A toy importer needs a remote-controlled 3-in-1 toy: a drone that is also a car and a boat. It sells to families through large retail chains, which reopen the price every year, so this is a cheap product. Assembly must be short, and nothing may need adjusting by a skilled hand.

Children from about eight will fly it indoors, drive it on smooth floors and run it on ponds and paddling pools in still air. They must be able to change from one use to another without tools. It will hit furniture, capsize now and then, and need simple spares. It carries no payload. It must steer in all three uses, and the child must be able to stop it at once from the controller.

The toy recharges from a household USB-A port at 5 V. The controller takes ordinary AAA (R03) cells. The set has to pass EN 71-1 and EN IEC 62115.

The maker is a general toy plant. It has metal stamping, die casting, plastics moulding and forming, foam, wire work, printing, sewing and electronics assembly, and the usual suppliers of motors, cells, connectors and fasteners.

| Need | Target or limit |
|---|---|
| Sets a year | 100,000 |
| Size on the water, ready to run | 300 x 130 x 115 mm at most |
| Length and width in the air | 85 mm each at most |
| Controller, with its controls | 125 x 100 x 45 mm at most |
| Whole set, with controller cells | 200 g at most |
| Flight on one charge | 0.085 h (about 5 minutes) |
| Flight supply | 3.7 V nominal, 11 W rated at full power |
| Control reach in the open air | 25 m at least |
| Pull needed to change use | 15 N at most |

**Design reasoning**

**1. What has to fly, and what can stay behind**

Flight sets the limits. A plan of 85 x 85 mm and 11 W leave room for four small rotors giving about 9.5 g each, 38 g in all. One craft carrying its own wheels and float would weigh about 65 g and could not lift off. Even the car with the drone, about 52 g, is too heavy. So there are three nested modules: a 24 g drone that flies alone, a car that carries it, and a hull that carries both.

**2. One set of motors for air, floor and water**

Wheel motors and a water screw would need a second cell and board in the car, or contacts to the drone, and a shaft seal in the hull. Instead the drone stands upright on the car and its propellers pull. Thrust is 0.038 kg x 9.81 = 0.37 N. On 52 g that gives 7 m/s² before drag, and on the 65 g boat nearly 6 m/s². No wire leaves the drone.

The thrust line is 55 mm above the floor. With the car held still at full thrust, the load moves forward by 38 x 55 / 52 = 40 mm, from x = 169 to 129. The front axle is at x = 112.5, so the car does not tip on its nose. On a fresh cell at the 3.5 A limit, about 38 x 3.5 / 3 = 44 g moves the load 47 mm, to x = 122, still behind that axle.

**3. Steering without a rudder**

One side at full thrust gives 2 x 0.093 N x 17 mm = 3.2 N mm.

- The rear axle is at x = 183, 14 mm behind the estimated centre of mass, so at rest the front pair carries only 0.51 N x 14 / 70.5 = 0.1 N.
- A fixed front axle at a friction of 0.5 would still resist with 0.1 x 0.5 x 70.5 = 3.5 N mm, and the car would run straight on. The front pair is therefore a castor with 11 mm of trail.
- All four 11 mm wheels run free on 1.5 mm stainless axles, so both sides roll alike.
- If a child leans on the bonnet, the castor's wheels rise 0.8 mm and meet a stop ring on the chassis, which spares the pin.
- A fixed fin behind the rotors steadies the course.

**4. A hull and a car body that weigh almost nothing**

A plastic hull has about 450 cm² of skin. At 1.2 mm in PP that is 49 g, and the set would reach 216 g. Bead foam (EPP, 35 g/l) comes to about 13 g and floats when swamped. The hull is 271 x 117 x 29 mm. Its flat bottom of about 145 cm² keeps the draught at rest to about 4.5 mm at most.

The car body has about 250 cm² of skin: 24 g if moulded in 0.9 mm ABS, 9 g if formed from 0.25 mm PVC. Forming wins. The thin shell needs a frame, so its rim snaps under eight lugs on a PP chassis. That chassis also carries the axles and presses into the foam by eight studs with 1.1 mm of squeeze. The big wheels are only relief in the sheet; the running wheels are hidden below.

**5. Changing use by hand**

A hinged mount would add a pivot and a latch, yet the thrust must always point forward on the car. A fixed ABS cradle does the work. Two hooks, 1.4 mm thick, reach round the drone's waist. A 20 degree lead-in lets it click in, and a 45 degree face holds it with about 10 N. The cradle's foot sits 21 mm deep in the chassis, behind a catch of about 5 N. Two ribs under the drone straddle the fin, and meet the cradle's post if the drone is offered nose down.

**6. Rotors, motors and cell**

- Geared motors with larger propellers would save current but add four gear pairs. Direct drive is enough: 38 g of thrust lifts 24 g with a ratio of 1.6. The closer bars and larger cell lower it to 38 / 28 = 1.4, to be proved in flight.
- Each 31 mm propeller needs 0.33 mN m at 42,000 rpm. The 6 x 15 mm coreless motor gives that at 0.75 A, and 0.43 mN m at its peak.
- Rated power is 4 x 0.75 A x 3.7 V = 11.1 W.
- Hover takes about 24/38 x 3 A = 1.9 A, so a 180 mAh cell lasts 0.18 / 1.9 = 0.095 h.
- The cell can give 25 x 0.18 = 4.5 A. The board holds the total to 3.5 A, which is the plug's rating.

**7. Bumps and fingers**

A PA6 guard, 75 mm across, stands 3.9 mm outside the blade tips in plan. A cage of four bows covers the rotors. Both are separate snap-on pieces, so that they can be of tough PA6 while the body is of stiffer ABS. The guard's band is 4 mm high and rises about 1 mm past the blade tips. If it ended below them, it would fend off walls but leave the blades open from the side. The bows stand 34 mm apart over the motors, so a child's finger still reaches the blades: cage and guard need closer bars, above and below, at some cost in flight time.

**8. The controller**

Two bought thumb joysticks stand 64 mm apart. Nine face keys and two shoulder keys work bought switches. The face keys run in the front half alone, so the board's position does not make them bind. Three AAA cells lie crosswise behind a screwed door. The stop key, a lost link, a low cell or a blocked rotor shuts off all four motors. A motor transistor that fails closed would keep its rotor turning, so each of these also opens a fifth transistor, in the motors' common supply. The slide switch carries only the regulator's current, but without that the fifth transistor opens too.

**9. Wires**

- Motor leads leave through each pod's foot, turn up a slot and run along the arm to the board.
- The cell's latching plug is reached through a hatch in the body's floor.
- Each radio has a free wire aerial.
- The charging lead is bought, gives 4.2 V and 250 mA, and plugs into the drone's tail.

**Making**

- Injection moulding, for 100,000 sets: ABS for drone bodies, cradle and controller; PP for chassis, free wheels and axle caps; PA6 for guard, cage and propellers; acetal for the castor.
- Steam-moulded beads: hull.
- Vacuum forming and routing: car shell.
- Cold heading: two axles and the castor pin, knurled at the tip.
- Etched FR4: two boards. The drone's is lacquered, except on its sockets, switch, barometer and pads, and the cell is bought with its circuit lacquered. Die-cut foam: two pads.
- Held closely: the motor seats, 5.95 ±0.04 mm, and the propeller bores, 0.75 mm −0.04/+0.02, since grip alone keeps the motors from turning and the propellers on their shafts.

**Assembly**

1. Press the motors into the upper body, lay in the board, solder the leads and lacquer the joints.
2. Fit the lower body with four screws. Plug in the cell, then fit its cover with two screws.
3. Snap on the guard, press on the propellers, snap on the cage.
4. Thread the rear axle and wheels through the chassis, build and pin the castor, snap on the shell.
5. Press the car into the hull, clip the drone into the cradle, plug the cradle into the car.
6. Controller: contacts, board and domes go on the back. Keys drop into the front as it lies on its face, and the back closes over them. Then knobs, cells and door.

For service, squeezing its four split pins frees the cage, to reach the propellers (four spares are packed), and two screws free the cell.

**Check against the brief**

- Volume: tooling suits 100,000 a year; price not costed.
- Assembly: no step calls for skilled adjustment. That it is short is not shown: 15 screws and eight soldered motor leads must be timed, and costed with the rest before release.
- Size afloat: met, 271 x 117 x 103 mm against 300 x 130 x 115 mm.
- Length and width in the air: met, 75 x 75 mm against 85 mm each (99 mm across the corners).
- Controller: met, 110 x 87 x 40 mm with a stick part-way over, against 125 x 100 x 45 mm.
- Set mass: 180 g estimated, to be weighed.
- Flight time: 0.095 h calculated against 0.085 h. It uses about nine tenths of the cell, so to be tested. The closer bars are not counted: a guessed 3 g of them would bring it down to 0.084 h, a miss, so the cell must grow to about 220 mAh. That adds 1 g, and 28 g hover at 28/38 x 3 A = 2.2 A, for 0.22 / 2.2 = 0.1 h, less what the bars cost in thrust, still to be measured.
- Supply: met, 3.7 V and 11 W rated. A fresh cell can briefly exceed this, up to the 3.5 A limit.
- Reach: to be tested. I expect about 30 m on floor or water, and more in flight. A plain radio would give about 30 m in flight but only about 15 m on floor or water, which would miss the 25 m. Near the ground, signals fall with distance to the fourth power, so the controller's radio has an output stage that sends (30/15)⁴ = 16 times the power, which drains its cells faster.
- Pull: about 10 N at the hooks and 5 N at the catch, both to be tested, as is lifting the car from the hull.
- USB-A and AAA: met, by a 5 V type A plug and three R03 cells.
- Steering in all three uses, and the stop key: to be tested. The key cuts the thrust, but without brakes the car and boat coast on. If they run too far, the board must cap their speed.
- EN 71-1 and EN IEC 62115: missed for now, as a finger reaches the blades. To be tested once the closer bars are in, finger access first.

Weak spots: a hard head-on crash throws the drone out of its hooks. This stays open: the hooks must hold harder, within the 15 N pull, or the board must stop the rotors as the drone comes loose. The importer has yet to say whether it may come loose at all. The drone is not sealed, so it must be dried after a capsize. A child may charge it wet, so its board and the cell's circuit are lacquered, but the pins in its sockets stay bare. Before release the charging socket needs a cap and the cell's socket grease, then a test of charging after a dip.

To do next, as none of these is in the model below (all hold up its release):

1. Work out the closer bars. They must let the cradle's hooks and the charging plug through, leave the slide switch in a finger's reach, and clear the trough in the car.
2. Find room for the larger cell, and recalculate flight time. The cell's box stands 0.1 mm from the cradle's post, so a thicker cell moves the cradle or the drone.
3. Add the charging socket's cap and the grease, and test charging after a dip.
4. Ask the importer whether the drone may come loose in a crash, then change the hooks or the board to suit.

design.py (build123d, millimetres) builds the pieces and their assembly, and ends with product, the parts list, where each made piece names the folder of its shop programs. Its other words: bodies: what moves as one, the first standing still; joins: how the copies of a body hold; joints: a tree, each at 0 in the pose drawn; after: joints that move first; holds_by: the pair that keeps a setting, or hand, or load; stops: copies that meet at the end of a range; cables: drawn only; order: each copy with the way it comes from, and how far; show: about six seconds of the product at work; comes_out: pulls right out; beside: lies by the product; limbs: a latch, tab or flap that bends as part of its piece; yearly: how many are made in a year; spec: the ratings, loads, sizes and flows of such a product; turn: leaves its place by turning; drives: what moves each axis; balances: it walks, flies, swims or balances; tolerances: datums, sizes and fits that matter, by piece. Part 1 of 3:

FILE: design.py
import math
from functools import cache

from build123d import *


# The boat: x from the bow aft, z up from the keel. A corner is (x, y, radius); plans give the starboard half.
DRAFT, SHUT_OFF = math.tan(math.radians(1)), math.tan(math.radians(3.2))  # the lean of walls, and of faces where steel meets steel

# Hull: its topsides step in at the waist and out again at the quarter, and its sheer rises at the first step
HULL_HIGH, CHINE_Z, TUMBLEHOME, SHEER_RISE = 27, 16.5, 0.6, 2
WAIST_XS, QUARTER_XS = (129.5, 134.5), (196.5, 202.5)
HULL_PLAN = [(-1.4, 0, 5), (29, 34, 130), (76, 56.2, 80), (104, 57.4, 100), (WAIST_XS[0], 58.8, 4), (WAIST_XS[1], 56.2, 4), (164, 56.3, 100), (QUARTER_XS[0], 56, 4), (QUARTER_XS[1], 57.6, 4),
             (256.5, 56.6, 29), (278, 0, 95)]
GUNWALE_R, GUNWALE_INNER_R = 2.8, 1.8
# Under the chine a narrow forefoot widens to the full beam aft. The bilge curves from the chine towards two waterlines: z, then the corners of each plan. It ends on a flat bottom
WATERLINES = [(10, [(21, 0, 5), (42, 32, 36), (70, 35, 80), (90, 35.5, 70), (124, 46.5, 40), (138, 49.6, 40), (164, 55.7, 90), (QUARTER_XS[0], 55.7, 4), (QUARTER_XS[1], 57.3, 4), (256.3, 56.3, 29), (277.7, 0, 95)]),
              (0.8, [(27, 0, 6), (43, 39, 24), (70, 40.5, 80), (88, 40.5, 70), (122, 50.5, 50), (138, 52.3, 60), (164, 55.6, 90), (QUARTER_XS[0], 54, 4), (QUARTER_XS[1], 55.2, 4), (257, 55, 26), (277.6, 0, 95)]),
              (0, [(48, 0, 8), (57, 20, 14), (72, 22, 40), (86, 23, 50), (120, 33, 60), (138, 37, 60), (164, 43.5, 90), (QUARTER_XS[0], 41, 4), (QUARTER_XS[1], 42, 4), (258, 43, 19), (269, 0, 78)])]
FOREDECK_PLAN = [(8, 0, 1), (35, 26, 130), (63, 40.5, 1), (52, 20, 60), (50.5, 0, 80)]
FOREDECK_Z = 24.5
POCKET_PLAN = [(56.5, 0, 90), (64, 38, 14), (92, 49, 60), (160, 50.5, 1500), (256, 49, 20), (268.5, 0, 110)]
LEDGE_Z, WELL_Z = 21.5, 9
WELL_PLAN = [(66, 0, 0), (69, 25, 12), (104, 36, 30), (140, 42, 60), (254, 42, 14), (258, 0, 0)]

# Car shell
SHEET, RELIEF = 0.25, 1.1
RIM_Z, RIM_INSET = 23.5, 3.4
FORM_DRAFT, HOLLOW_DRAFT = 3, 1.5
TOOL_BASE = [(38, -68, 0), (286, -68, 0), (286, 68, 0), (38, 68, 0)]
# Sections of the body: x and the crown's height, then (y, z) of the valley beside the bonnet, the wing's ridge, the crease of the flank, and the sill
BODY = [(66, 27.6, (16, 26.6), (23.5, 25.6), (27.5, 24.4), (32, 21)), (77, 32.4, (17, 31.5), (26.5, 31), (31, 29.5), (36.4, 21)),
        (88, 36.2, (18, 35.3), (29, 36), (34, 34.2), (38.8, 21)), (99, 38.8, (20, 38.4), (30, 40), (35.2, 37.6), (39.6, 21)),
        (111, 39.6, (21, 39.6), (31.2, 41.2), (36, 39), (39.6, 21)), (125, 39.2, (22, 39.3), (32.2, 40.4), (36, 38.8), (39, 21)),
        (148, 38.8, (22, 39), (33, 39.6), (36, 38.2), (38.2, 21)), (184, 42, (22, 42.2), (31, 43.4), (34.8, 42.2), (38.8, 21)),
        (202, 44, (21, 44.4), (30, 45.8), (35, 44.2), (39.8, 21)), (220, 45.2, (20, 45.4), (29, 46.6), (35, 45.4), (40, 21)),
        (235, 45.2, (19, 45.1), (28, 45.5), (33.4, 44.3), (38.2, 21)), (250, 44.2, (18, 43.8), (26, 43.6), (30.5, 42.2), (35, 21))]
# Sections of the cabin: x and the roof's height, then (y, z) of a point on the roof, of the pillar or buttress, and of its foot inside the body
CABIN = [(96, 36, (15, 34.9), (30, 31.6), (33, 30)), (103, 40.2, (15, 39.2), (29.4, 36.2), (33.5, 33.5)), (112, 44.3, (14, 43.5), (28.2, 40.9), (33.8, 36)),
         (123, 48.2, (13, 47.6), (26, 45.7), (33.9, 37.4)), (134, 51.1, (12, 50.6), (24.2, 49), (33.9, 37.6)), (146, 53, (12, 52.6), (23.2, 51.3), (33.9, 37.4)),
         (165, 54, (12, 53.6), (22.8, 52.4), (33, 38)), (185, 53, (12, 52.6), (23.2, 51.3), (31, 40.5)), (200, 51.2, (11, 50.9), (21.8, 49.8), (29.6, 42.5)),
         (218, 49, (10, 48.8), (19.4, 48.1), (27.5, 43.6)), (232, 47.6, (9, 47.4), (17.6, 46.9), (24, 43.6)), (248, 45.6, (8, 45.4), (15.5, 45), (21, 42.4))]
# Nose, tail and the band ahead of the bonnet are arcs in plan: the arc's centre, its half angle, and (x, z) on the centre line. Nose and tail meet the flanks in sharp corners
NOSE = (150, 45, [(67, 20), (73.6, 36)])
NOSE_BAND = (150, 20, [(69, 27.8), (74.2, 30.1), (75.2, 36)])
TAIL = (162, 45, [(248.8, 20), (242.4, 50)])
PLINTH_PLAN = [(60.8, 0, 80), (71, 35.5, 6), (93, 40.4, 50), (160, 38.9, 900), (243.5, 41.4, 9), (257, 0, 100)]
PLINTH_Z = 25.2
TROUGH = [(143.6, 60, 0), (149.3, 39, 20), (153.8, 29.6, 2), (163, 27.2, 8), (181.7, 31, 3), (186.7, 60, 0)]  # (x, z, radius)
# Sunk panels: the height of the sill at the first corner, its rise aft, and the plan
WINDSCREEN = (38.2, 0, [(94.6, 0, 43), (112.4, 26.6, 2), (124, 23.4, 40), (141.6, 20.3, 2), (141.6, 0, 0)])
COWL = (42, 1.6, -1)  # up to this height the windscreen's frame is bevelled, from so far inside its plan to so far outside
SIDE_PANES = [(41.2, 0, [(114.8, 32, 0), (134.8, 26.9, 0.5), (135.8, 32, 0)]), (41.2, 0, [(138, 32, 0), (137.4, 26.4, 0.5), (145.6, 25.2, 0.5), (147.4, 32, 0)]),
              (45.1, 0.15, [(186.3, 30, 0), (186.3, 24.3, 0.6), (201, 24.8, 0), (201, 30, 0)])]
GRILLE = (25.8, 0, [(60, 0, 0), (60, 17, 0), (73, 17.5, 1), (69.2, 0, 74)])
SCOOP = (42.1, 0.11, [(180, 37, 0), (180, 29.2, 0), (200.5, 27.2, 1.5), (202.8, 37, 0)])
# The rear window and the deck behind it lie between the buttresses, up to the lip of the spoiler: sections as for the cabin
REAR_WINDOW = [(178, 50.6, (11, 49.8), (21.6, 47.6), (22.4, 60)), (200, 48.8, (9, 48.4), (18.6, 47), (19.4, 60)), (222.5, 45.8, (7.5, 45.7), (15, 45.3), (15.8, 60))]
REAR_DECK = (46.4, 0, [(221.5, 0, 0), (221.5, 14.6, 0), (231.4, 14.6, 0.8), (234.4, 0, 50)])
# Formed wheels: their faces lean, so that the hollows between the spokes can be deep and still leave the tool
HOLLOW_FLOOR = 24.2
ARCHES = [(112.5, 43.6, 22), (216.5, 43.6, 23.8)]
ARCH_R, TYRE_R, RING_RS, RING_HIGH, HUB_R, SPOKE_W, SPOKES, ARCH_LEAN = 15.6, 14.5, (10.3, 12), 0.9, 3, 2.6, 5, 25
# Openings in the trough: one in its floor under the guard, a rounded one behind each lower propeller, and between their webs the slot for the cradle
FLOOR_HATCH = [(155.5, 0, 0), (155.5, 26, 5.5), (169, 26, 5.5), (169, 0, 0)]
SIDE_PORT = [(177.4, 13.5, 3.2), (183, 13.5, 3.2), (184.4, 22.3, 32), (183, 31, 3.2), (177.4, 31, 3.2), (175, 22.3, 20)]
CRADLE_SLOT = [(178, 0, 0), (178, 7.5, 3.2), (188, 7.5, 3.2), (188, 3.6, 0.5), (210, 3.6, 3.2), (210, 0, 0)]

# Chassis and running gear: an axle just behind the centre of mass and a lightly loaded twin castor under the bonnet, so that unequal thrust steers
WALL, RIM_PLAY, BEAD_W, BEAD_TOP = 0.9, 0.8, 1.2, 25.4
LUGS, LUG_W, LUG_REACH, LUG_Z = [(64, 32), (124, 50), (205, 50), (262, 30)], 2.6, RIM_INSET + 0.9, 23.9
LUG_TOP, LUG_LAND = 26.3, RIM_INSET - 0.5  # each lug's ramp begins outside the shell's rim
STUD_R, SQUEEZE = 1.6, 1.1  # studs that press into the hull's foam, and still do when that is 1% large
BAYS = [[(67, 4, 2), (72, 31, 6), (90, 40.5, 9), (97, 40.5, 2), (97, 4, 2)], [(106, 7, 2), (106, 43, 2), (139, 43, 2), (139, 7, 2)],
        [(145, 7, 2), (145, 43, 2), (177.5, 43, 2), (177.5, 7, 2)], [(188.5, 7, 2), (188.5, 43, 2), (217, 43, 2), (217, 7, 2)], [(223, 4, 2), (223, 43, 2), (252, 42, 11), (258, 4, 2)]]
FRONT_X, REAR_X = ARCHES[0][0], 183
AXLE_Z, AXLE_D, PIN_LONG, AXLE_PLAY, AXLE_HEAD, KNURL_LONG = 15.5, 1.5, 18, 0.2, (2.6, 0.6), 3
CHEEK_Y, STIRRUP_Y, HANGER_W, HANGER_T = 25, 21, 6.4, 1.2
SPINE_Y, RIB_T, RIB_Z, BRIDGE = 5.5, 1.1, 12.5, [(17, RIM_Z), (38, RIM_Z), (35, 26), (25, 27.4)]
WHEEL_D, WHEEL_W, WHEEL_HUB, REAR_Y, FRONT_Y, CAP_D, CAP_BORE = 11, 3, 5.8, 25.8, 3.8, 3.4, 3.5
AXLE_LONG, CASTOR_AXLE_LONG = (2 * (y + WHEEL_HUB + AXLE_PLAY) + CAP_BORE for y in (REAR_Y, FRONT_Y))
TRAIL, BOSS_ZS, STOP_RING, STOP_Z = 11, (21.6, 34), (12.8, 14.4), 21.8  # the castor's wheels run clear of the ring, and meet it before its pin bends
KINGPIN_X, KINGPIN_PLAY = FRONT_X - TRAIL, 0.5  # end play under the pin's head when its tip bottoms in the castor
SOCKET_TOP, SOCKET_PLAY, SOCKET_MOUTH, FOOT_LEAD = 44.5, 0.06, 0.45, (1.2, 2)  # the cradle's foot is chamfered so far in and up
CATCH_X, CATCH_W, CATCH_Z, CATCH_FACE, CATCH_T, CATCH_NOSE = 191, 7, 34.9, 0.7, 1.4, 1.1  # holds the cradle with 5 N

# Cradle
CRADLE_SEAM, CRADLE_X, FIN_T, FLANGE_W, POST_W, RIB_X = 66, 182.4, 1.8, 5.2, 10, 201
FIN = [(CRADLE_X - 1, RIM_Z, 0), (RIB_X, RIM_Z, 0), (RIB_X, SOCKET_TOP + 1, 0), (205.7, 47, 0), (220.5, CRADLE_SEAM, 0), (205.8, 84, 1.5), (CRADLE_X - 1, 84, 0)]  # (x, z, radius)
HOOK_ZS, HOOK_Y, HOOK_T, HOOK_X, HOOK_TIP, HOOK_ROUND, HOOK_OPEN = (60, 70.5), 13.5, 1.4, 162.4, 11.1, 8, 8
# Each hook's nose follows the drone's waist. It has a lead-in of 20 degrees, and holds with a face of 45 degrees in a seat of the upper body.
SEAT_Z, SEAT_DEEP, SEAT_PLAY, NOSE_LAND, NOSE_LEAD = 1.8, 1.5, 0.04, 0.5, 1.4

# Drone, in its own frame: z up along the thrust from the body's seam, y to the nose
DRONE_X, DRONE_Z, PITCH = 170, 65, 34
QUADRANTS = [(1, 1), (-1, 1), (-1, -1), (1, -1)]
PODS = [(i * PITCH / 2, j * PITCH / 2) for i, j in QUADRANTS]
BLADE_ANGLES = (141, 48, 123, 54)
SEAM_PLAN, TOP_PLAN = (7, 11, 10.5, 14, 2.5), (4.4, 9, 4.4, 11, 1.4)  # waist and radius at the sides, the same at the ends, half an arm's tip
SKIRT_Z, CANOPY_Z, CANOPY_R, CANOPY_WALL, FLOOR_Z, LOWER_WALL = 2.6, 8.3, 56, 1.05, -4.6, 1
POD_D, CROWN_D, CROWN_Z, WINDOW_W, WINDOW_Z = 9.2, 8.2, 6.7, 1.7, 4.4
SPIGOT_D, SPIGOT_Z, POD_FOOT, WIRE_SLOT = 8.4, FLOOR_Z - 0.1, -10.8, 1.3
LEG_DS, LEG_Z, LEG_AT = (2.1, 1.6), -18.4, (1.8, -1.7)  # at root and tip; each stands outboard of its motor's axis, and towards the waist
SPUR_R, SPUR_W, SPUR_Z, SPUR_LEAD = 4.85, 1.5, -8.9, 0.7  # two on each pod's foot hold the guard's collar, behind a lead-in of 22 degrees
MOTOR_D, MOTOR_LONG, SHAFT_D, SHAFT_OUT, GRIP = 6, 15, 0.8, 4.8, 0.05  # 0615 coreless motor
MOTOR_Z, SEAT_LONG, LEAD_HOLE, MOTOR_LEAD_D = CROWN_Z - 1, 3, 2.5, 0.45  # the leads leave the end cap through a round hole in the pod's foot, so a motor may stand at any angle
MOTOR_FLOOR = MOTOR_Z - MOTOR_LONG - 0.4
SEAT_LIMITS, HUB_LIMITS = [-0.04, 0.04], [-0.04, 0.02]  # under and over on a motor's seat and a propeller's bore, so that the widest still grips
SCREW_D, BOSS_D, BOSS_AT, BODY_SEAT = 1.4, 3.2, 11.3, FLOOR_Z + 0.4
BOSSES = [(i * BOSS_AT, j * BOSS_AT) for i, j in QUADRANTS]
BOARD_T, BOARD_INSET, BOARD_EAR = 0.8, 1.25, 18.7
BOX_W, BOX_LONG, BOX_Z, BOX_SCREW_Y, BOX_SEAT_Z, BOX_WALL = 19.6, 36, -12.3, 14.8, -9.3, 1.05
CELL, CELL_PAD = (17, 23, 6), (10, 16, 1)  # 601723 pouch, on foam that is squeezed by 35%
KEY_RIBS = (2.4, 7.5, 12.5, 2.5)  # x, two y and height of the ribs that straddle the fin; nose down they meet the cradle's post before the hooks close
SWITCH_Y, SWITCH_TRAVEL, SOCKET_Y, LEAD_X, CELL_LEAD_D = 10.2, 1.5, 0.9, 5.5, 0.9
SOCKET, PLUG, PLUG_Y = (7.5, 6.1, 2), (4.6, 5.4, 1.4), SOCKET_Y + 1.8  # Pico-Lock, two pins at 1.5 mm; it stays plugged for the cell's life
CELL_HATCH = [(-4.2, -2.6, 1), (3.6, -2.6, 0.6), (3.6, -11, 1), (7.2, -11, 1), (7.2, 11.2, 1), (-4.2, 11.2, 1)]  # in the floor, for that plug and its lead
PORT_BODY, PORT_MOUTH, PORT_Y, PORT_PINS = (4.25, 5.5, 3.5), (3.3, 3.5, 2.3), -13, 4.45  # charging socket in the tail: 1.25 mm pitch, two pins, friction fit
PAD_AT, PAD_ASIDE, AERIAL_PAD = 10.8, 2, (7.8, 0)  # motor pads from the motor along its arm
BARO_AT, FOAM_W, FOAM_T = (-6.8, 0), 5, 3.5  # squeezed by a quarter on the barometer
PROP_Z, HUB_D, HUB_HIGH, BLADE_Z, BLADE_EDGE, CAMBER = 7.2, 2.9, 5.2, 3.2, 0.12, 0.05
BLADE = [(0.8, 1.9, 36, 0.8), (3, 2.9, 32, 0.75), (6, 4.3, 25, 0.7), (9, 4.9, 20, 0.68), (12.5, 4.3, 16, 0.65), (15.5, 2.7, 13, 0.62)]  # radius, chord, pitch angle, and thickness at mid-chord, which is the least that fills
LOBE_R, WAIST_R, WAIST_ANGLE, BAND_T, BAND_ZS = 20.5, 30, 17, 1, (8, 12)  # the band rises past the blade tips
COLLAR_ZS, COLLAR_D, COLLAR_BORE, STRUT_D, STRUT_ASIDE = (-8.8, SPIGOT_Z), 10.5, 8.9, 1.5, 3.8
STRUT = [(2.4, -5.7), (11, -3.3), (16.4, 0.8), (18.8, 6), (19.15, 10.7)]  # (outward from the motor, z)
EYE_AT, EYE_D, EYE_ZS, PIN_D, PIN_FLATS, BARB, SLIT = 47.1, 4.7, (8, 11), 2.6, 2.4, 0.5, 1
GUARD_SEAM = EYE_ZS[0] + 0.4
BOW = [(7.4, 21.3), (20, 20.8), (31, 19.8), (39, 18.2), (44.2, 15.4), (46.9, 12.1)]  # (radius, z)
BOW_D, CAGE_RING_D, CAGE_RING_W = 1.8, 16.4, 1.8

# Transmitter, in its own frame: on its back, y towards the sticks. Its plan gives (y, x, radius) of the right half.
TX_AT = (25, -135, 0)
TX_PLAN = [(44, 0, 300), (41, 52, 19), (-4, 55.6, 140), (-42.6, 52.5, 27), (-43.8, 0, 500)]
TX_SEAM, TX_HIGH, TX_WALL, TX_FRONT_R, TX_BACK_R, TX_LIP = 15, 29, 2, 11, 6, 1.5
STICKS, PIVOT_Z, STICK_TILT = [(-32, 15.5), (32, 15.5)], 18.5, 25
DISH_D, WELL_D, WELL_FLOOR, GATE_W, GATE_R = 33, 26.4, 27.2, 19.4, 6.5
DOME_R, DOME_RIM, STEM_D, LEVER_D, LEVER_LONG, KNOB_D, KNOB_ZS, KNOB_HOLE = 11.5, 78, 5.4, 3, 11.5, 12.6, (16, 21), 3.6  # a knob clears its dish with the stick in a corner
GLUE_GAP = 0.04
UNIT_W, POT_AT, UNIT_LEGS = 13, 7.2, (6.3, 5)  # 13 mm thumb joystick
KEYS = [(side * x, y) for side in (-1, 1) for x, y in ((22.3, 33.3), (15.2, 27.5), (11.3, 19.3), (11.3, 10.3))]
POWER_AT, LAMP_AT, KEY_D, POWER_D, KEY_SEAT, KEY_TOP, KEY_TRAVEL, PLUNGER_D = (0, 22), (0, 12.3), 5.2, 9, 25.4, 30.3, 0.25, 3.4
KEY_FLANGE, KEY_CORE, TACT_HIGH = KEY_SEAT - 0.4, 2.2, 12  # a key runs in the front alone, and only bears on its switch
SHOULDER_AT, SHOULDER_TURN, SHOULDER_KEY, SHOULDER_OUT = (36, 41, 16), 11, (13, 6.5, 2.2), 1  # the two keys in the top edge: width, height, corner radius
SHOULDER_BACK, SHOULDER_PINS, SIDE_SWITCH, SIDE_STEM = 3.6, 3.85, (7.4, 7.5, 6.8), 1.25  # right-angle tact switch PTS645, 3.85 from its pins to its tip
STRIP_W, STRIP_RIM, STRIP_YS, DASH_PITCH = 13.6, 1.3, (-22, 28.5), 8.4
TX_BOARD = [(38.5, 0, 0), (38.5, 25, 1), (35.8, 39.8, 1), (24.5, 39.8, 1), (22.5, 45, 1), (4.8, 45, 1), (4.8, 0, 0)]
TX_PADS, TX_AERIAL_PAD = {"+": (21, 7.5), "-": (-21, 7.5)}, (-43, 18)
TX_BOARD_Z, TX_BOARD_T, TX_SCREW_D, DOOR_SCREW_D = 10.8, 1.2, 2.2, 1.7
BOARD_POSTS, CASE_POSTS = [(-41.5, 8.3), (41.5, 8.3), (-9, 34.8), (9, 34.8)], [(-44, 30), (44, 30), (-43, -18), (43, -18)]
BOARD_PILOTS, PILOT_D = [(-15.5, 35.3), (33, 7.6)], 2
BAY_Y, BAY_LONG, CELL_PITCH, CELL_Z, BAY_ROOF, BAY_WALL = -13, 50.8, 10.6, 7.5, 13, 1.3  # three IEC R03 (AAA) cells
AAA_D, AAA_LONG, SPRING_LONG, PLATE_T, TANG = 10.3, 44.3, 5, 0.3, (1, 3)
DOOR_W, DOOR_YS, DOOR_T, DOOR_SCREW_Y, DOOR_SEAT, TAB_X, TAB_W = 55, (-34.4, 5), 1.8, 8, 2.8, 14, 6
NAIL_X, NAIL_W, NAIL_LIP = 12, 8, 1  # a notch beside the door's screw
BUZZER_AT = (0, 31.5)
CASE_SEAT, DOOR_HEAD = TX_SEAM - 1.6, 1.5  # where the screws' heads bear

# What lies beside them
CHARGER_AT, SPARES_AT, SPARE_PITCH, SPARE_ANGLE = (45, 165, 0), (108, -112), 14, 102
CHARGER_LONG, CHARGER_W, CHARGER_HIGH, USB_A = 36, 17, 8, (13, 12, 4.5)  # USB type A plug
LEAD_PLUG, SLEEVE, TIE_AT = (30, -34, 0), (16, 4.4, 3.4), (-25, -31)  # the plug is held by its shrink sleeve


def corners_of(half):
    """The whole plan from its starboard half."""
    return [(x, -y, *rest) for x, y, *rest in half] + [c for c in half[::-1] if c[1]]


def outline(corners, inset=0.0, z=0.0):
    """A closed wire of lines and arcs through corners (x, y, radius), drawn in by inset."""
    spots = [Vector(c[0], c[1], z) for c in corners]
    hand = math.copysign(1, sum(a.cross(b).Z for a, b in zip(spots, spots[1:] + spots[:1])))
    turns = []
    for k, (spot, (_, _, r)) in enumerate(zip(spots, corners)):
        u, v = (spot - spots[k - 1]).normalized(), (spots[(k + 1) % len(spots)] - spot).normalized()
        bend = u.cross(v).Z * hand
        if abs(bend) < 1e-6:
            continue
        spot += Vector(-u.Y - v.Y, u.X + v.X) * (hand * inset / (1 + u.dot(v)))
        r = max(r - math.copysign(1, bend) * inset, 0.1) if r else 0
        half = math.acos(u.dot(v)) / 2
        turns.append((spot - u * r * math.tan(half), spot + (v - u).normalized() * r * (1 / math.cos(half) - 1), spot + v * r * math.tan(half), r))
    edges = []
    for (a, mid, b, r), after in zip(turns, turns[1:] + turns[:1]):
        edges += ([Edge.make_three_point_arc(a, mid, b)] if r else []) + [Edge.make_line(b, after[0])]
    return Wire(edges)


def stack(corners, *levels):
    """A drafted body on that outline, through levels (z, inset)."""
    return Solid.make_loft([outline(corners, inset, z) for z, inset in levels], ruled=True)


def oblong(w, h, r, x=0, y=0):
    return [(x + i * w / 2, y + j * h / 2, r) for i, j in ((-1, -1), (1, -1), (1, 1), (-1, 1))]


def flipped(corners):
    return [(x, -y, r) for x, y, r in corners]


def turned(profile):
    """A body of revolution about z from (radius, z) points."""
    return Solid.revolve(Face(Wire.make_polygon([(r, 0, z) for r, z in profile])), 360, Axis.Z)


def peg(d, z0, z1, x=0, y=0):
    """A round boss or core pin, d across at z0 and drafted towards z1."""
    return Pos(x, y) * turned([(0, z0), (d / 2, z0), (d / 2 - abs(z1 - z0) * DRAFT * 0.6, z1), (0, z1)])


def side_cut(profile, half=20):
    """All within a side view of corners (x, z, radius)."""
    return Plane.XZ.location * stack(profile, (-half, 0), (half, 0))


def underbody(grow=0.0, steps=10):
    """The hull from its chine to its keel, grown by so much."""
    heights, plans = zip((CHINE_Z, HULL_PLAN), *WATERLINES)
    rings = []
    for t in (k / steps for k in range(steps + 1)):
        blend = lambda sizes: sum(math.comb(3, k) * t**k * (1 - t) ** (3 - k) * size for k, size in enumerate(sizes))
        plan = [tuple(map(blend, zip(*corner))) for corner in zip(*plans)]
        rings.append(outline(corners_of(plan), -grow, blend(heights) - grow))
    return Solid.make_loft(rings)


def make_hull():
    high, (x0, x1) = HULL_HIGH + SHEER_RISE, WAIST_XS
    sheer = [(-10, CHINE_Z - 1, 0), (290, CHINE_Z - 1, 0), (290, high, 0), (x1 + 3, high, 12), (x0 - 4, HULL_HIGH, 12), (-10, HULL_HIGH, 0)]
    with BuildPart() as hull:
        add(stack(corners_of(HULL_PLAN), (CHINE_Z, 0), (high + 0.3, TUMBLEHOME)))
        add(side_cut(sheer, 70), mode=Mode.INTERSECT)
        fillet([edge for edge in hull.edges() if edge.bounding_box().min.Z > HULL_HIGH - 0.1 and edge.bounding_box().size.Y < 100], GUNWALE_R)
        add(stack(corners_of(POCKET_PLAN), (LEDGE_Z, 0), (high + 1, -0.2)), mode=Mode.SUBTRACT)
        fillet([edge for edge in hull.edges(Select.NEW) if edge.center().Z > HULL_HIGH - 1], GUNWALE_INNER_R)
        add(stack(corners_of(FOREDECK_PLAN), (FOREDECK_Z, 0.8), (HULL_HIGH + 0.2, -0.5)), mode=Mode.SUBTRACT)
        fillet([edge for edge in hull.edges(Select.NEW) if edge.center().Z > HULL_HIGH - 0.1], GUNWALE_INNER_R)
        add(underbody())
        add(stack(corners_of(WELL_PLAN), (WELL_Z, 3), (WELL_Z + 2, 1), (LEDGE_Z + 1, 0)), mode=Mode.SUBTRACT)
        add(stack(oblong(36, 22, 5, CATCH_X), (WELL_Z, -0.5), (RIB_Z, 0)))  # bears the chassis under the cradle
    return hull.part


def coachwork(rows, sink, span=40):
    """A body lofted through sections, sink under its skin; span is its half width, negative for a hollow. One curve runs from ridge to ridge, and the points beyond are creases."""
    sections, (near, _), (far, _) = [], *rows[0][2:4]
    for x, crown, *half in rows:
        side = [Vector(x, y * (1 - sink / span), z - 1.1 * sink) for y, z in half]
        other = [Vector(p.X, -p.Y, p.Z) for p in side]
        top = Edge.make_spline([other[1], other[0], Vector(x, 0, crown - 1.1 * sink), side[0], side[1]], parameters=[-far, -near, 0, near, far])
        sections.append(Wire([top, *Wire.make_polygon([*side[1:], *other[:0:-1]], close=False).edges()]))
    return Solid.make_loft(sections)


def beyond(centre, angle, profile, sink):
    """All that lies ahead of the nose or behind the tail."""
    far, angle = 2 * profile[0][0] - centre, angle + math.degrees(sink / abs(profile[0][0] - centre))
    corners = [(x - centre, z, 0) for x, z in [*profile, (profile[-1][0], 60), (far, 60), (far, profile[0][1])]]
    return Pos(centre, 0) * Rot(0, 0, -angle) * Solid.revolve(Plane.XZ * Face(outline(corners, -sink)), 2 * angle, Axis.Z)


def formed_wheel(sink):
    """A wheel in relief, facing +z with y up: flared arch, dished tyre, proud rim, spokes and hub, and the hollows between its upper spokes, whose backs run along the draw."""
    (inner, outer), slope = RING_RS, math.radians(ARCH_LEAN - HOLLOW_DRAFT)
    dish = (TYRE_R - outer - 0.4) * math.tan(math.radians(ARCH_LEAN - FORM_DRAFT))
    profile = [(-sink, -7), (ARCH_R + 3.8, -7), (ARCH_R, 0), (TYRE_R, 0), (outer + 0.4, -dish), (outer, RING_HIGH), (HUB_R - 0.7, RING_HIGH), (HUB_R - 1.2, RING_HIGH + 0.4), (-sink, RING_HIGH + 0.4)]
    boss = Solid.revolve(Plane.XZ * Face(outline([(r, h, 0) for r, h in profile], sink)), 360, Axis.Z)
    face, draw = Plane.XY.offset(RING_HIGH - sink), Vector(0, -math.cos(slope), -math.sin(slope))
    barrel = Solid.extrude(Face(Wire.make_circle(inner + sink * 0.8, face)).translate(-draw), draw * 16)
    with BuildSketch(face.offset(0.2)) as gaps:
        Circle(outer + 1)
        Circle(HUB_R - sink, mode=Mode.SUBTRACT)
        with PolarLocations(outer / 2 + 2, SPOKES, 90):
            Rectangle(outer, SPOKE_W - 2 * sink, mode=Mode.SUBTRACT)
        fillet(gaps.vertices(), 0.4 + sink)
    return boss, [Solid.extrude(gap, (0, 0, -6)) & barrel for gap in gaps.sketch.faces() if gap.center().Y > 1]


def panel(sill, rise, plan, sink, *levels):
    """All above a sill within a plan, drafted for the tool or through levels (z, inset)."""
    levels = levels or [(sill - 1, 0), (sill + 16, -17 * math.tan(math.radians(FORM_DRAFT)))]
    return stack(plan, *((z - sink, inset - sink) for z, inset in levels)).split(Plane((plan[0][0], 0, sill - sink), z_dir=(-rise, 0, 1)))


@cache
def car_form(sink):
    """The car as a solid on a plate: the shell's outside on its rim at 0, the forming tool on its base at the sheet's thickness."""
    cabin, (boss, hollows), lean, (cowl, inside, outside) = coachwork(CABIN, sink), formed_wheel(sink), math.radians(ARCH_LEAN), COWL
    flanks = [Plane((x, side * y, z), x_dir=(-side, 0, 0), z_dir=(0, side * math.cos(lean), math.sin(lean))).location for x, y, z in ARCHES for side in (-1, 1)]
    above = lambda z: Solid.make_box(300, 200, 30, Plane((0, -100, z - sink)))
    middle = lambda sill, rise, half, *levels: panel(sill, rise, corners_of(half), sink, *levels)
    paired = lambda sill, rise, plan: [panel(sill, rise, side, sink) for side in (plan, flipped(plan))]
    glazing = [middle(*WINDSCREEN, (WINDSCREEN[0] - 0.1, inside), (cowl, outside), (60, outside - 1)), *(pane for side in SIDE_PANES for pane in paired(*side))]
    with BuildPart() as form:
        add([coachwork(BODY, sink), cabin], clean=False)
        add([beyond(*NOSE, sink), beyond(*TAIL, sink), Pos(sink, 0) * coachwork(REAR_WINDOW, sink, -16)], mode=Mode.SUBTRACT, clean=False)
        add([beyond(*NOSE_BAND, sink), middle(*REAR_DECK), *paired(*SCOOP)], mode=Mode.SUBTRACT, clean=False)
        add([middle(*GRILLE), *(pane - Pos(0, 0, -RELIEF) * cabin for pane in glazing)], mode=Mode.SUBTRACT, clean=False)
        add([*(flank * boss & above(RIM_Z - 2) for flank in flanks),
             stack(corners_of(PLINTH_PLAN), (20, sink - 0.6), (PLINTH_Z - 0.5 - sink / 2, sink), (PLINTH_Z - sink, 0.5 + sink / 2))], clean=False)
        add([*(flank * hollow & above(HOLLOW_FLOOR) for flank in flanks for hollow in hollows), Plane.XZ.location * stack(TROUGH, (-60, -sink), (60, -sink))], mode=Mode.SUBTRACT, clean=False)
        add(stack(TOOL_BASE if sink else corners_of(POCKET_PLAN), (RIM_Z - 5 - sink, RIM_INSET), (RIM_Z + SHEET - sink, RIM_INSET)), clean=False)
    return form.part


def shell_openings():
    return [corners_of(FLOOR_HATCH), SIDE_PORT, flipped(SIDE_PORT), corners_of(CRADLE_SLOT)]


def make_car_shell():
    with BuildPart() as shell:
        add(car_form(0), clean=False)
        add(car_form(SHEET), mode=Mode.SUBTRACT, clean=False)
        add([stack(plan, (RIM_Z, 0), (60, 0)) for plan in shell_openings()], mode=Mode.SUBTRACT, clean=False)
    return shell.part


def lug_places():
    """Where the lugs that hold the shell's rim stand on the chassis' edge, each pointing inboard along its x."""
    edge = outline(corners_of(POCKET_PLAN))
    places = []
    for x, y in corners_of(LUGS):
        spot = edge.closest_points(Vertex(x, y, 0))[0]
        way = edge.tangent_at(spot)
        places.append(Plane(spot, x_dir=(-way.Y, way.X, 0), z_dir=(0, 0, 1)).location)
    return places


def lug_windows():
    """Under each lug's nose, from the face that locates the shell's rim."""
    near, far = RIM_INSET - 0.4, LUG_REACH + 0.5
    return [p * stack(oblong(far - near, LUG_W + 0.6, 0, (near + far) / 2), (LEDGE_Z, 0), (LUG_Z, 0.05)) for p in lug_places()]


def stirrup_slots():
    slot = AXLE_D + AXLE_PLAY
    floor = AXLE_Z - slot / 2
    return [stack(oblong(slot, HANGER_T + 0.2, 0, REAR_X, side * STIRRUP_Y), (floor, 0), (RIM_Z, (floor - RIM_Z) * SHUT_OFF)) for side in (-1, 1)]


def catch_window():
    """Through the socket's floor, under the catch's nose; it tapers with the catch."""
    def section(z, face):
        lean = (z - RIM_Z) * SHUT_OFF
        back = CATCH_FACE - CATCH_NOSE - 1 + lean
        return outline(oblong(CATCH_W + 0.04 - 2 * lean, face - back, 0, CATCH_X, (face + back) / 2), 0, z)

    return Solid.make_loft([section(RIM_Z - WALL, CATCH_FACE + 0.13), section(RIM_Z, CATCH_FACE + 0.12), section(CATCH_Z, CATCH_FACE), section(CATCH_Z + 1.15, CATCH_FACE - 0.01)], ruled=True)


def post_taper(z):
    """How far the cradle's faces have drawn in at height z."""
    return abs(z - CRADLE_SEAM) * DRAFT * 0.55


def make_chassis():
    plan, under, slot, bead = corners_of(POCKET_PLAN), RIM_Z - WALL, AXLE_D + AXLE_PLAY, RIM_PLAY + BEAD_W
    (foot, top), (r0, r1), rear = BOSS_ZS, STOP_RING, RIB_X + FIN_T / 2
    socket = corners_of([(CRADLE_X, 0, 0), (CRADLE_X, POST_W / 2, 0), (rear - 5.5, POST_W / 2, 0), (rear - 2.5, FLANGE_W / 2, 0), (rear, FLANGE_W / 2, 0), (rear, 0, 0)])
    start, end = KINGPIN_X + 20.5, RIB_X
    hanging = lambda w, h, x, y=0: stack(oblong(w, h, 0, x, y), (RIB_Z, 0.1), (under, 0))
    standing = lambda w, h, x: stack(oblong(w, h, 0, x), (RIM_Z, 0), (top - 1, 0.1))
    with BuildPart() as catch:
        with BuildSketch(Plane.YZ.offset(CATCH_X)):
            y, nose = CATCH_FACE, CATCH_FACE - CATCH_NOSE
            Polygon((y + 0.12, RIM_Z), (y + CATCH_T + 0.15, RIM_Z), (y + CATCH_T - 0.3, CATCH_Z + 3.2), (y, CATCH_Z + 3.2), (nose, CATCH_Z + 1.55), (nose, CATCH_Z + 1.15), (y, CATCH_Z), align=None)
        extrude(amount=CATCH_W, both=True)
        add(stack(oblong(CATCH_W, 8, 0, CATCH_X), (RIM_Z, 0), (SOCKET_TOP, (SOCKET_TOP - RIM_Z) * SHUT_OFF)), mode=Mode.INTERSECT)
    with BuildPart() as chassis:
        add(stack(plan, (LEDGE_Z, RIM_PLAY + 0.1), (RIM_Z, RIM_PLAY), (BEAD_TOP, RIM_PLAY + 0.1)))
        add([stack(plan, (RIM_Z, bead), (BEAD_TOP, bead - 0.05)), stack(plan, (LEDGE_Z, bead - 0.05), (under, bead))], mode=Mode.SUBTRACT)
        add([stack(side, (under, -0.03), (RIM_Z, 0)) for bay in BAYS for side in (bay, flipped(bay))], mode=Mode.SUBTRACT)

        # Lugs for the shell, and studs for the hull
        lug = lambda reach, inset, z: outline(oblong(reach - RIM_PLAY - 0.4, LUG_W, 0.6, (reach + RIM_PLAY + 0.4) / 2), inset, z)
        ramp = Solid.make_loft([lug(LUG_REACH, 0, RIM_Z), lug(LUG_REACH, 0.02, LUG_Z + 0.5), lug(LUG_LAND + 0.2, 0.2, LUG_TOP)], ruled=True)
        add([p * ramp for p in lug_places()])
        stud = turned([(0, LEDGE_Z), (STUD_R - SQUEEZE, LEDGE_Z), (STUD_R - 0.03, RIM_Z - 0.5), (STUD_R, RIM_Z), (STUD_R - 0.04, BEAD_TOP - 0.5), (STUD_R - 0.5, BEAD_TOP), (0, BEAD_TOP)])
        add([p * Pos(STUD_R - SQUEEZE, 0) * stud for p in lug_places()])
        add(lug_windows(), mode=Mode.SUBTRACT)

        # The castor's boss, with its ribs and stop ring
        add(Pos(KINGPIN_X, 0) * turned([(0, foot), (1.9, foot), (1.95, under), (r0 - 0.05, under), (r0, STOP_Z), (r1, STOP_Z), (r1 + 0.05, under), (r1 + 1.1, under), (r1 + 1.13, RIM_Z),
                                        (2.05, RIM_Z), (1.9, top), (0, top)]))
        add(standing(60, RIB_T, KINGPIN_X + 16) & side_cut([(KINGPIN_X - r1, RIM_Z, 0), (start + 24, RIM_Z, 0), (start, top - 3, 0), (KINGPIN_X - 1.5, top - 1.5, 0)]))
        add(standing(RIB_T, 2 * r1, KINGPIN_X) & Pos(KINGPIN_X, 0) * turned([(0, RIM_Z), (r0, RIM_Z), (1.5, top - 1.5), (0, top - 1.5)]))
        add(Pos(KINGPIN_X, 0) * turned([(0, foot), (slot / 2, foot), (slot / 2 - 0.02, RIM_Z), (slot / 2 + 0.08, top - 0.3), (slot / 2 + 0.2, top), (0, top)]), mode=Mode.SUBTRACT)

        # Spine, and the box that carries the rear axle
        spine = side_cut([(start, under - 3, 0), (start + 38, RIB_Z, 0), (end + 1, RIB_Z, 0), (end + 1, RIM_Z, 0), (start, RIM_Z, 0)])
        add([hanging(end - start + 1, RIB_T, (start + end - 1) / 2, side * SPINE_Y) & spine for side in (-1, 1)])
        add(hanging(RIB_T, 2 * SPINE_Y + RIB_T, RIB_X))
        for side in (-1, 1):
            add([hanging(RIB_T, 2 * CHEEK_Y + HANGER_T, REAR_X + side * (HANGER_W - RIB_T) / 2), *(hanging(HANGER_W, HANGER_T, REAR_X, side * y) for y in (CHEEK_Y, STIRRUP_Y))])
            add([stack(oblong(slot + room, 2, 0, REAR_X, side * y), (RIB_Z, -0.05), (AXLE_Z + (slot + room) / 2, 0)) for y, room in ((CHEEK_Y, 0), (SPINE_Y, 0.6))], mode=Mode.SUBTRACT)
        add(stirrup_slots(), mode=Mode.SUBTRACT)

        # Ribs that carry the box over the wheels to the hull's ledge
        for x in (REAR_X - (HANGER_W - RIB_T) / 2, REAR_X + (HANGER_W - RIB_T) / 2):
            for side in (-1, 1):
                with BuildSketch(Plane.YZ.offset(x)):
                    Polygon(*[(side * y, z) for y, z in BRIDGE][::side], align=None)
                web = extrude(amount=RIB_T, both=True, mode=Mode.PRIVATE) & stack(oblong(RIB_T, 100, 0, x), (RIM_Z, 0), (BRIDGE[-1][1], 0.06))
                add([web, stack(oblong(1.8, 20, 0, x, side * (CHEEK_Y + 10.3)), (LEDGE_Z, 0.02), (under, 0))])

        # The cradle's socket
        fit = lambda z: post_taper(z) - SOCKET_PLAY
        add(stack(socket, (RIM_Z, fit(RIM_Z) - 1.5), (SOCKET_TOP, fit(SOCKET_TOP) - 1)))
        add([stack(socket, (RIM_Z, fit(RIM_Z)), (SOCKET_TOP - 0.8, fit(SOCKET_TOP - 0.8)), (SOCKET_TOP, fit(SOCKET_TOP) - SOCKET_MOUTH)), catch_window()], mode=Mode.SUBTRACT)
        add(catch.part)
    return chassis.part


def headed_profile(long):
    """(radius, z) of a headed wire, from its tip; z = 0 is under the head. The knurl at the tip is drawn plain"""
    r, (d, high) = AXLE_D / 2, AXLE_HEAD
    return [(0, -long), (r - 0.15, -long), (r, 0.3 - long), (r, 0), (d / 2, 0), (d / 2, high - 0.2), (d / 2 - 0.2, high), (0, high)]


def headed(long):
    with BuildPart() as pin:
        with BuildSketch(Plane.XZ):
            Polygon(*headed_profile(long), align=None)
        revolve(axis=Axis.Z)
    return pin.part


def make_axle():
    return headed(AXLE_LONG)


def make_castor_axle():
    return headed(CASTOR_AXLE_LONG)


def make_pin():
    return headed(PIN_LONG)


def make_free_wheel():
    """All four run free, between their axle's head or cap and the chassis or castor, so that both sides roll alike."""
    r, web, bore = WHEEL_D / 2, WHEEL_HUB - WALL, (AXLE_D + AXLE_PLAY) / 2
    with BuildPart() as wheel:
        with BuildSketch(Plane.XZ):
            Polygon((bore, 0.3), (bore + 0.2, 0), (1.7, 0), (1.8, web), (r - WALL - 0.05, web), (r - WALL, WHEEL_HUB - WHEEL_W), (r, WHEEL_HUB - WHEEL_W),
                    (r - 0.05, WHEEL_HUB - 0.4), (r - 0.45, WHEEL_HUB), (bore, WHEEL_HUB), align=None)
        revolve(axis=Axis.Z)
    return wheel.part


def make_axle_cap():
    """Pressed on an axle's knurl until the tip bottoms. Its nose is as wide as the axle's head."""
    r, bore, top = CAP_D / 2, (AXLE_D - GRIP) / 2, CAP_BORE + WALL
    with BuildPart() as cap:
        with BuildSketch(Plane.XZ):
            Polygon((bore, 0.3), (bore + 0.15, 0), (AXLE_HEAD[0] / 2, 0), (r, 0.4), (r - 0.05, top - 0.4), (r - 0.45, top), (0, top), (0, CAP_BORE), (bore, CAP_BORE), align=None)
        revolve(axis=Axis.Z)
    return cap.part


def kingpin_hole():
    bore, tip, foot = (AXLE_D - GRIP) / 2, BOSS_ZS[1] + KINGPIN_PLAY - PIN_LONG, BOSS_ZS[0]
    return turned([(0, tip), (bore, tip), (bore, foot - 0.2), (bore + 0.08, foot), (0, foot)])


def make_castor():
    """Origin on the kingpin's axis."""
    foot, low, half = BOSS_ZS[0], AXLE_Z - 0.9, FRONT_Y - AXLE_PLAY
    with BuildPart() as castor:
        add(turned([(0, low), (1.6, low), (2, low + 0.4), (2, foot - 0.9), (1.2, foot), (0, foot)]))
        with BuildSketch(Plane.XZ):
            Polygon((0, low + 0.4), (TRAIL, AXLE_Z - 1.4), (TRAIL, AXLE_Z + 1.6), (0, foot - 1), align=None)
        extrude(amount=0.8, both=True)
        add(Location((TRAIL, 0, AXLE_Z), (90, 0, 0)) * turned([(0, -half), (1.9, -half), (2, 0), (1.9, half), (0, half)]))
        with Locations(Location((TRAIL, 0, AXLE_Z), (90, 0, 0))):
            Cylinder((AXLE_D + AXLE_PLAY) / 2, 2 * FRONT_Y, mode=Mode.SUBTRACT)
        add(kingpin_hole(), mode=Mode.SUBTRACT)
    return castor.part


def star(side, side_r, end, end_r, tip):
    """The drone's plan: four arms with hollow curves between them."""
    p = PITCH / 2
    return corners_of([(side, 0, side_r), (p + tip, p - tip, 0), (p - tip, p + tip, 0), (0, end, end_r), (tip - p, p + tip, 0), (-p - tip, p - tip, 0), (-side, 0, side_r)])


def waist(side, *levels):
    """All that lies outside the curve of the drone's waist on that side, through levels (z, how far the curve is moved in)."""
    corner, r, _, _, tip = SEAM_PLAN
    centre = corner + r * math.hypot(PITCH / 2 + tip - corner, PITCH / 2 - tip) / (PITCH / 2 - tip)
    return Solid.make_loft([Wire.make_circle(r, Plane((side * (centre - inward), 0, z), x_dir=(side, 0, 0))) for z, inward in levels], ruled=True)


def hook_seat(side, sink):
    """The hollow in the canopy's flank that a hook's nose drops into, sink under its skin."""
    z, half = SEAT_Z - sink * 0.4, HOOK_ZS[1] - DRONE_Z + 0.4 + sink
    return waist(side, (z - 0.3, sink - 0.3), (z + SEAT_DEEP, SEAT_DEEP + sink), (CANOPY_Z, SEAT_DEEP + sink + 0.1)) & stack(oblong(40, 2 * half, 0), (0, 0), (CANOPY_Z, -0.15))


def canopy(sink):
    """The upper body without its pods, sink under its skin."""
    top = CANOPY_Z + 0.3
    rings = [outline(star(*SEAM_PLAN), sink, 0), outline(star(*SEAM_PLAN), sink + 0.05, SKIRT_Z - sink * 0.3), outline(star(*TOP_PLAN), sink * 1.2, top)]
    dome = Face(Wire([Edge.make_three_point_arc(*((((CANOPY_R - sink) * math.sin(a)), 0, CANOPY_Z - CANOPY_R + (CANOPY_R - sink) * math.cos(a)) for a in (0, 0.3, 0.6))),
                      *Wire.make_polygon([((CANOPY_R - sink) * math.sin(0.6), 0, CANOPY_Z - CANOPY_R + (CANOPY_R - sink) * math.cos(0.6)), (30, 0, -5), (0, 0, -5), (0, 0, CANOPY_Z - sink)], close=False).edges()]))
    return Solid.make_loft(rings, ruled=True) & Solid.revolve(dome, 360, Axis.Z)


def crown_windows():
    notch = stack(oblong(2.4, WINDOW_W, 0, CROWN_D / 2 - 0.2), (WINDOW_Z, 0), (CROWN_Z, -0.04))
    return [Pos(x, y) * Rot(0, 0, a) * notch for x, y in PODS for a in (45, 135, 225, 315) if abs(a - math.degrees(math.atan2(-y, -x)) % 360) > 1]


def pod_places():
    """Each pod's frame, with x outward along its arm."""
    return [Pos(x, y) * Rot(0, 0, math.degrees(math.atan2(y, x))) for x, y in PODS]


def switch_window():
    return stack(oblong(4, 3, 0, 0, 12.8), (0, 0), (BOARD_T + 1.5, 0.05))

def make_upper_body():
    r, c, bore = POD_D / 2, CROWN_D / 2, (MOTOR_D - GRIP) / 2
    with BuildPart() as inside:
        add(canopy(CANOPY_WALL))
        fillet(inside.faces().sort_by(Axis.Z)[-1].edges(), CANOPY_WALL / 2)
    with BuildPart() as upper:
        add(canopy(0).cut(*(hook_seat(side, 0) for side in (-1, 1))))
        add(inside.part.cut(*(hook_seat(side, CANOPY_WALL) for side in (-1, 1)), *(Pos(x, y) * turned([(0, -1), (r - 0.1, -1), (r + 0.1, 9), (0, 9)]) for x, y in PODS)), mode=Mode.SUBTRACT)
        add([peg(BOSS_D + 0.1, 8, BOARD_T, x, y) & canopy(WALL / 2) for x, y in BOSSES])
        add([peg(0.8 * SCREW_D, BOARD_T, 4.5, x, y) for x, y in BOSSES], mode=Mode.SUBTRACT)
        add([Pos(x, y) * turned([(0, 0), (r, 0), (r - 0.05, SKIRT_Z - 0.3), (c, SKIRT_Z + 0.9), (c - 0.04, CROWN_Z - 0.3), (c - 0.3, CROWN_Z), (0, CROWN_Z)]) for x, y in PODS])
        add([Pos(x, y) * turned([(0, 0), (bore + 0.35, 0), (bore + 0.06, 0.6), (bore, MOTOR_Z - SEAT_LONG), (bore, MOTOR_Z), (1.2, MOTOR_Z), (1.25, CROWN_Z), (0, CROWN_Z)]) for x, y in PODS], mode=Mode.SUBTRACT)
        add(crown_windows(), mode=Mode.SUBTRACT)
        add(switch_window(), mode=Mode.SUBTRACT)
    return upper.part


def motor_rooms():
    """In the lower body, each with its hole for the leads."""
    bore, hole = MOTOR_D / 2 + 0.05, LEAD_HOLE / 2
    room = turned([(0, 0), (bore + 0.2, 0), (bore + 0.09, -0.25), (bore, MOTOR_FLOOR), (hole + 0.02, MOTOR_FLOOR), (hole, POD_FOOT), (0, POD_FOOT)])
    return [place * room for place in pod_places()]


def wire_slots():
    """Down the inboard side of each pod, for the motor's leads."""
    section = lambda z, reach, w: outline(oblong(reach - 0.6, w, 0, -(reach + 0.6) / 2), 0, z)
    slot = Solid.make_loft([section(POD_FOOT, SPIGOT_D / 2 + 0.05, WIRE_SLOT), section(0, POD_D / 2 + 0.6, WIRE_SLOT - 2 * POD_FOOT * SHUT_OFF)], ruled=True)
    return [place * slot for place in pod_places()]


def spur_wedge():
    """The width of a spur and of the groove above it, along x in the pod's frame."""
    return stack(oblong(SPUR_W, 14, 0), (POD_FOOT, 0.02), (SPUR_Z, 0), (0, SPUR_Z * SHUT_OFF))


def spur_grooves():
    """Up each pod's flanks from its spurs."""
    ring = turned([(SPIGOT_D / 2 - 0.02, SPUR_Z), (SPUR_R, SPUR_Z), (SPUR_R - SPUR_Z * SHUT_OFF, 0), (SPIGOT_D / 2 - 0.1, 0)])
    return [place * groove for groove in (ring & spur_wedge()).solids() for place in pod_places()]


def socket_window():
    """The charging socket's body fills it."""
    return stack(oblong(PORT_BODY[0] + 0.35, 4, 0, 0, PORT_Y + 0.4), (FLOOR_Z + LOWER_WALL, 0.05), (0, 0))


def cell_hatch():
    return stack(CELL_HATCH, (FLOOR_Z, 0), (FLOOR_Z + LOWER_WALL, -0.05))


def make_lower_body():
    r, c, floor = POD_D / 2, SPIGOT_D / 2, FLOOR_Z + LOWER_WALL
    root, tip = (d / 2 for d in LEG_DS)
    spurs = turned([(c - 0.5, POD_FOOT), (SPUR_R - SPUR_LEAD, POD_FOOT), (SPUR_R - 0.01, SPUR_Z - 0.2), (SPUR_R, SPUR_Z), (c - 0.5, SPUR_Z)]) & spur_wedge()
    with BuildPart() as leg:
        with BuildSketch(Plane.XZ):
            with BuildLine():
                Polyline((0, LEG_Z), (0, POD_FOOT), (root, POD_FOOT), (tip, LEG_Z + tip))
                RadiusArc((tip, LEG_Z + tip), (0, LEG_Z), tip)
            make_face()
        revolve(axis=Axis.Z)
    with BuildPart() as lower:
        add(stack(star(*SEAM_PLAN), (FLOOR_Z, 0.6), (FLOOR_Z + LOWER_WALL, 0.08), (0, 0)))  # chamfered for the hooks
        add(stack(oblong(BOX_W, BOX_LONG, 3), (FLOOR_Z, 0), (floor - 0.5, 0.02), (floor, 0.4)))
        add(stack(star(*SEAM_PLAN), (floor, 1.5 * LOWER_WALL + 0.1), (floor + LOWER_WALL / 2, LOWER_WALL + 0.09), (0, LOWER_WALL)), mode=Mode.SUBTRACT)
        add([peg(BOSS_D + 0.5, floor, 0, x, y) for x, y in BOSSES])
        add([hole for x, y in BOSSES for hole in (peg(SCREW_D + 0.2, 0, BODY_SEAT, x, y), peg(2.9, FLOOR_Z, BODY_SEAT, x, y))], mode=Mode.SUBTRACT)
        for y in (-BOX_SCREW_Y, BOX_SCREW_Y):
            add(peg(BOSS_D, FLOOR_Z, BOX_SEAT_Z, 0, y))
            add(peg(0.8 * SCREW_D, BOX_SEAT_Z, FLOOR_Z - 0.2, 0, y), mode=Mode.SUBTRACT)
        for place, (x, y), (i, j) in zip(pod_places(), PODS, QUADRANTS):
            add(place * turned([(0, 0), (r, 0), (r - 0.05, SPIGOT_Z), (c + 0.05, SPIGOT_Z), (c - 0.01, POD_FOOT + 0.25), (c - 0.25, POD_FOOT), (0, POD_FOOT)]))
            add([place * spurs, Pos(x + i * LEG_AT[0], y + j * LEG_AT[1]) * leg.part])
        add(motor_rooms(), mode=Mode.SUBTRACT)
        add(spur_grooves(), mode=Mode.SUBTRACT)
        add(wire_slots(), mode=Mode.SUBTRACT)
        add([socket_window(), cell_hatch()], mode=Mode.SUBTRACT)
    return lower.part


def make_cell_cover():
    plan = oblong(BOX_W, BOX_LONG, 3)
    with BuildPart() as cover:
        add(stack(plan, (BOX_Z, 0.12), (FLOOR_Z, 0)))
        fillet(cover.faces().sort_by(Axis.Z)[0].edges(), 1.5)
        add(stack(plan, (BOX_Z + BOX_WALL, BOX_WALL + 0.6), (BOX_Z + BOX_WALL + 0.5, BOX_WALL + 0.1), (FLOOR_Z, BOX_WALL)), mode=Mode.SUBTRACT)
        for y in (-BOX_SCREW_Y, BOX_SCREW_Y):
            add(peg(5, BOX_Z + 0.7, BOX_SEAT_Z, 0, y))
            add([peg(3, BOX_Z, BOX_SEAT_Z - BOX_WALL, 0, y), peg(SCREW_D + 0.2, BOX_Z, BOX_SEAT_Z, 0, y)], mode=Mode.SUBTRACT)
        x, y0, y1, high = KEY_RIBS
        add([stack(oblong(WALL + 0.3, y1 - y0, 0.3, side * x, (y0 + y1) / 2), (BOX_Z - high, 0.05), (BOX_Z, 0)) for side in (-1, 1)])
    return cover.part


def flight_board_plan():
    with BuildSketch() as plan:
        add(Face(outline(star(*SEAM_PLAN), BOARD_INSET)))
        Rectangle(2 * BOARD_EAR, 2 * BOARD_EAR, rotation=45, mode=Mode.INTERSECT)
    return plan.sketch


def make_flight_board():
    with BuildPart() as board:
        extrude(flight_board_plan(), BOARD_T, dir=(0, 0, 1))
        with Locations(*BOSSES):
            Hole(SCREW_D / 2 + 0.1)
    return board.part


def blade_sections(hand, edges):
    """A blade's sections from root to tip; edges(half, rise, thick) draws one in its own plane."""
    return [Plane((r, 0, BLADE_Z), x_dir=(0, 1, 0), z_dir=(1, 0, 0)) * edges(chord * math.cos(math.radians(a)) / 2, hand * chord * math.sin(math.radians(a)) / 2, thick) for r, chord, a, thick in BLADE]


def aerofoil(half, rise, thick):
    """Two arcs about a cambered middle line, which run out to fine edges."""
    e, crown = BLADE_EDGE / 2, 2 * half * CAMBER + thick / 2
    return Wire([Edge.make_three_point_arc((-half, e - rise), (0, crown), (half, rise + e)), Edge.make_line((half, rise + e), (half, rise - e)),
                 Edge.make_three_point_arc((half, rise - e), (0, crown - thick), (-half, -rise - e)), Edge.make_line((-half, -rise - e), (-half, e - rise))])


def propeller(hand):
    """Hand 1 lifts when it turns anticlockwise, seen from above."""
    r, bore, deep = HUB_D / 2, (SHAFT_D - GRIP) / 2, MOTOR_Z + SHAFT_OUT - PROP_Z
    blade = Solid.make_loft(blade_sections(hand, aerofoil))
    with BuildPart() as prop:
        with BuildSketch(Plane.XZ):
            with BuildLine():
                Polyline((0, HUB_HIGH), (0, deep), (bore, deep), (bore, 0.2), (bore + 0.15, 0), (r - 0.05, 0), (r, BLADE_Z), (r - 0.02, HUB_HIGH - 0.9))
                RadiusArc((r - 0.02, HUB_HIGH - 0.9), (0, HUB_HIGH), -1.6)
            make_face()
        revolve(axis=Axis.Z)
        add([blade, Rot(0, 0, 180) * blade])
    return prop.part


def make_propeller_a():
    return propeller(-1)


def make_propeller_b():
    return propeller(1)


def guard_plan():
    a = math.radians(WAIST_ANGLE)
    reach = PITCH / 2 * (math.cos(a) - math.sin(a)) + LOBE_R
    waist, corner = reach / math.cos(a), reach / (math.cos(a) - math.sin(a))
    return corners_of([(waist, 0, WAIST_R), (corner, corner, LOBE_R), (0, waist, WAIST_R), (-corner, corner, LOBE_R), (-waist, 0, WAIST_R)])


def strut_line():
    return Edge.make_spline([(r, 0, z) for r, z in STRUT], tangents=[(1, 0, 0), (0.09, 0, 1)])


def make_guard():
    (low, high), (foot, top), seam, line = BAND_ZS, COLLAR_ZS, STRUT[0][1], strut_line()
    r, bore = COLLAR_D / 2, COLLAR_BORE / 2
    with BuildPart() as strut:
        with BuildSketch(Plane(line @ 0, x_dir=(0, 0, 1), z_dir=line % 0)):
            Circle(STRUT_D / 2)
        sweep(path=line)
    with BuildPart() as guard:
        add(stack(guard_plan(), (low, 0.04), (GUARD_SEAM, 0), (high, 0.06)))
        add(stack(guard_plan(), (low, BAND_T), (high, BAND_T - 0.08)), mode=Mode.SUBTRACT)
        for place in pod_places():
            add(place * turned([(0, foot), (r - 0.06, foot), (r, seam), (r - 0.02, top), (0, top)]))
            add([place * Rot(0, 0, side * 45) * Pos(0, side * STRUT_ASIDE) * strut.part for side in (-1, 1)])
            add(place * turned([(0, foot), (bore + 0.04, foot), (bore, seam), (bore + 0.01, top), (0, top)]), mode=Mode.SUBTRACT)
        with PolarLocations(EYE_AT, 4, 45):
            add(stack(oblong(1.4, 3, 0, -EYE_D / 2 - 0.1), (GUARD_SEAM, 0), (EYE_ZS[1], 0.06)))
            add(turned([(PIN_D / 2 + 0.05, EYE_ZS[0]), (EYE_D / 2, EYE_ZS[0]), (EYE_D / 2, GUARD_SEAM), (EYE_D / 2 - 0.05, EYE_ZS[1]), (PIN_D / 2 + 0.25, EYE_ZS[1]), (PIN_D / 2 + 0.1, EYE_ZS[1] - 0.3)]))
    return guard.part


def make_cage():
    low, high = EYE_ZS
    tip, w = low - 1.8, PIN_FLATS / 2
    line = Edge.make_spline([(r, 0, z) for r, z in BOW])
    with BuildPart() as bow:
        add(peg(PIN_D, high, tip, EYE_AT) & stack(oblong(PIN_D + 1, PIN_FLATS, 0, EYE_AT), (tip, 0), (low, 0), (high, 0.04)))
        with BuildSketch(Plane.YZ.offset(EYE_AT)):
            Polygon((w - 0.2, tip), (w + BARB, low - 0.5), (w + BARB, low - 0.1), (-w - BARB, low - 0.1), (-w - BARB, low - 0.5), (0.2 - w, tip), align=None)
        extrude(amount=0.5, both=True)
        head = oblong(PIN_D + 1.2, PIN_FLATS, 0.7, EYE_AT + 0.3)
        add(Solid.make_loft([outline(head, 0.04, high), outline(head, 0.06, high + 1.4), outline(oblong(1.8, BOW_D + 0.2, 0.6, EYE_AT - 0.6), 0, high + 3.4)], ruled=True))
        with BuildSketch(Plane(line @ 0, x_dir=(line % 0).cross(Vector(0, 1, 0)), z_dir=line % 0)):
            Circle(BOW_D / 2)
        sweep(path=line)
        add(stack(oblong(PIN_D + 3, SLIT, 0, EYE_AT), (tip, -0.03), (high + 0.9, 0.04)), mode=Mode.SUBTRACT)
    with BuildPart() as cage:
        with BuildSketch(Plane.XZ):
            with Locations(((CAGE_RING_D - CAGE_RING_W) / 2, BOW[0][1])):
                RectangleRounded(CAGE_RING_W, BOW_D + 0.3, 0.5)
        revolve(axis=Axis.Z)
        with PolarLocations(0, 4, 45):
            add(bow.part)
    return cage.part


DRONE = Plane((DRONE_X, 0, DRONE_Z), x_dir=(0, -1, 0), z_dir=(-1, 0, 0)).location
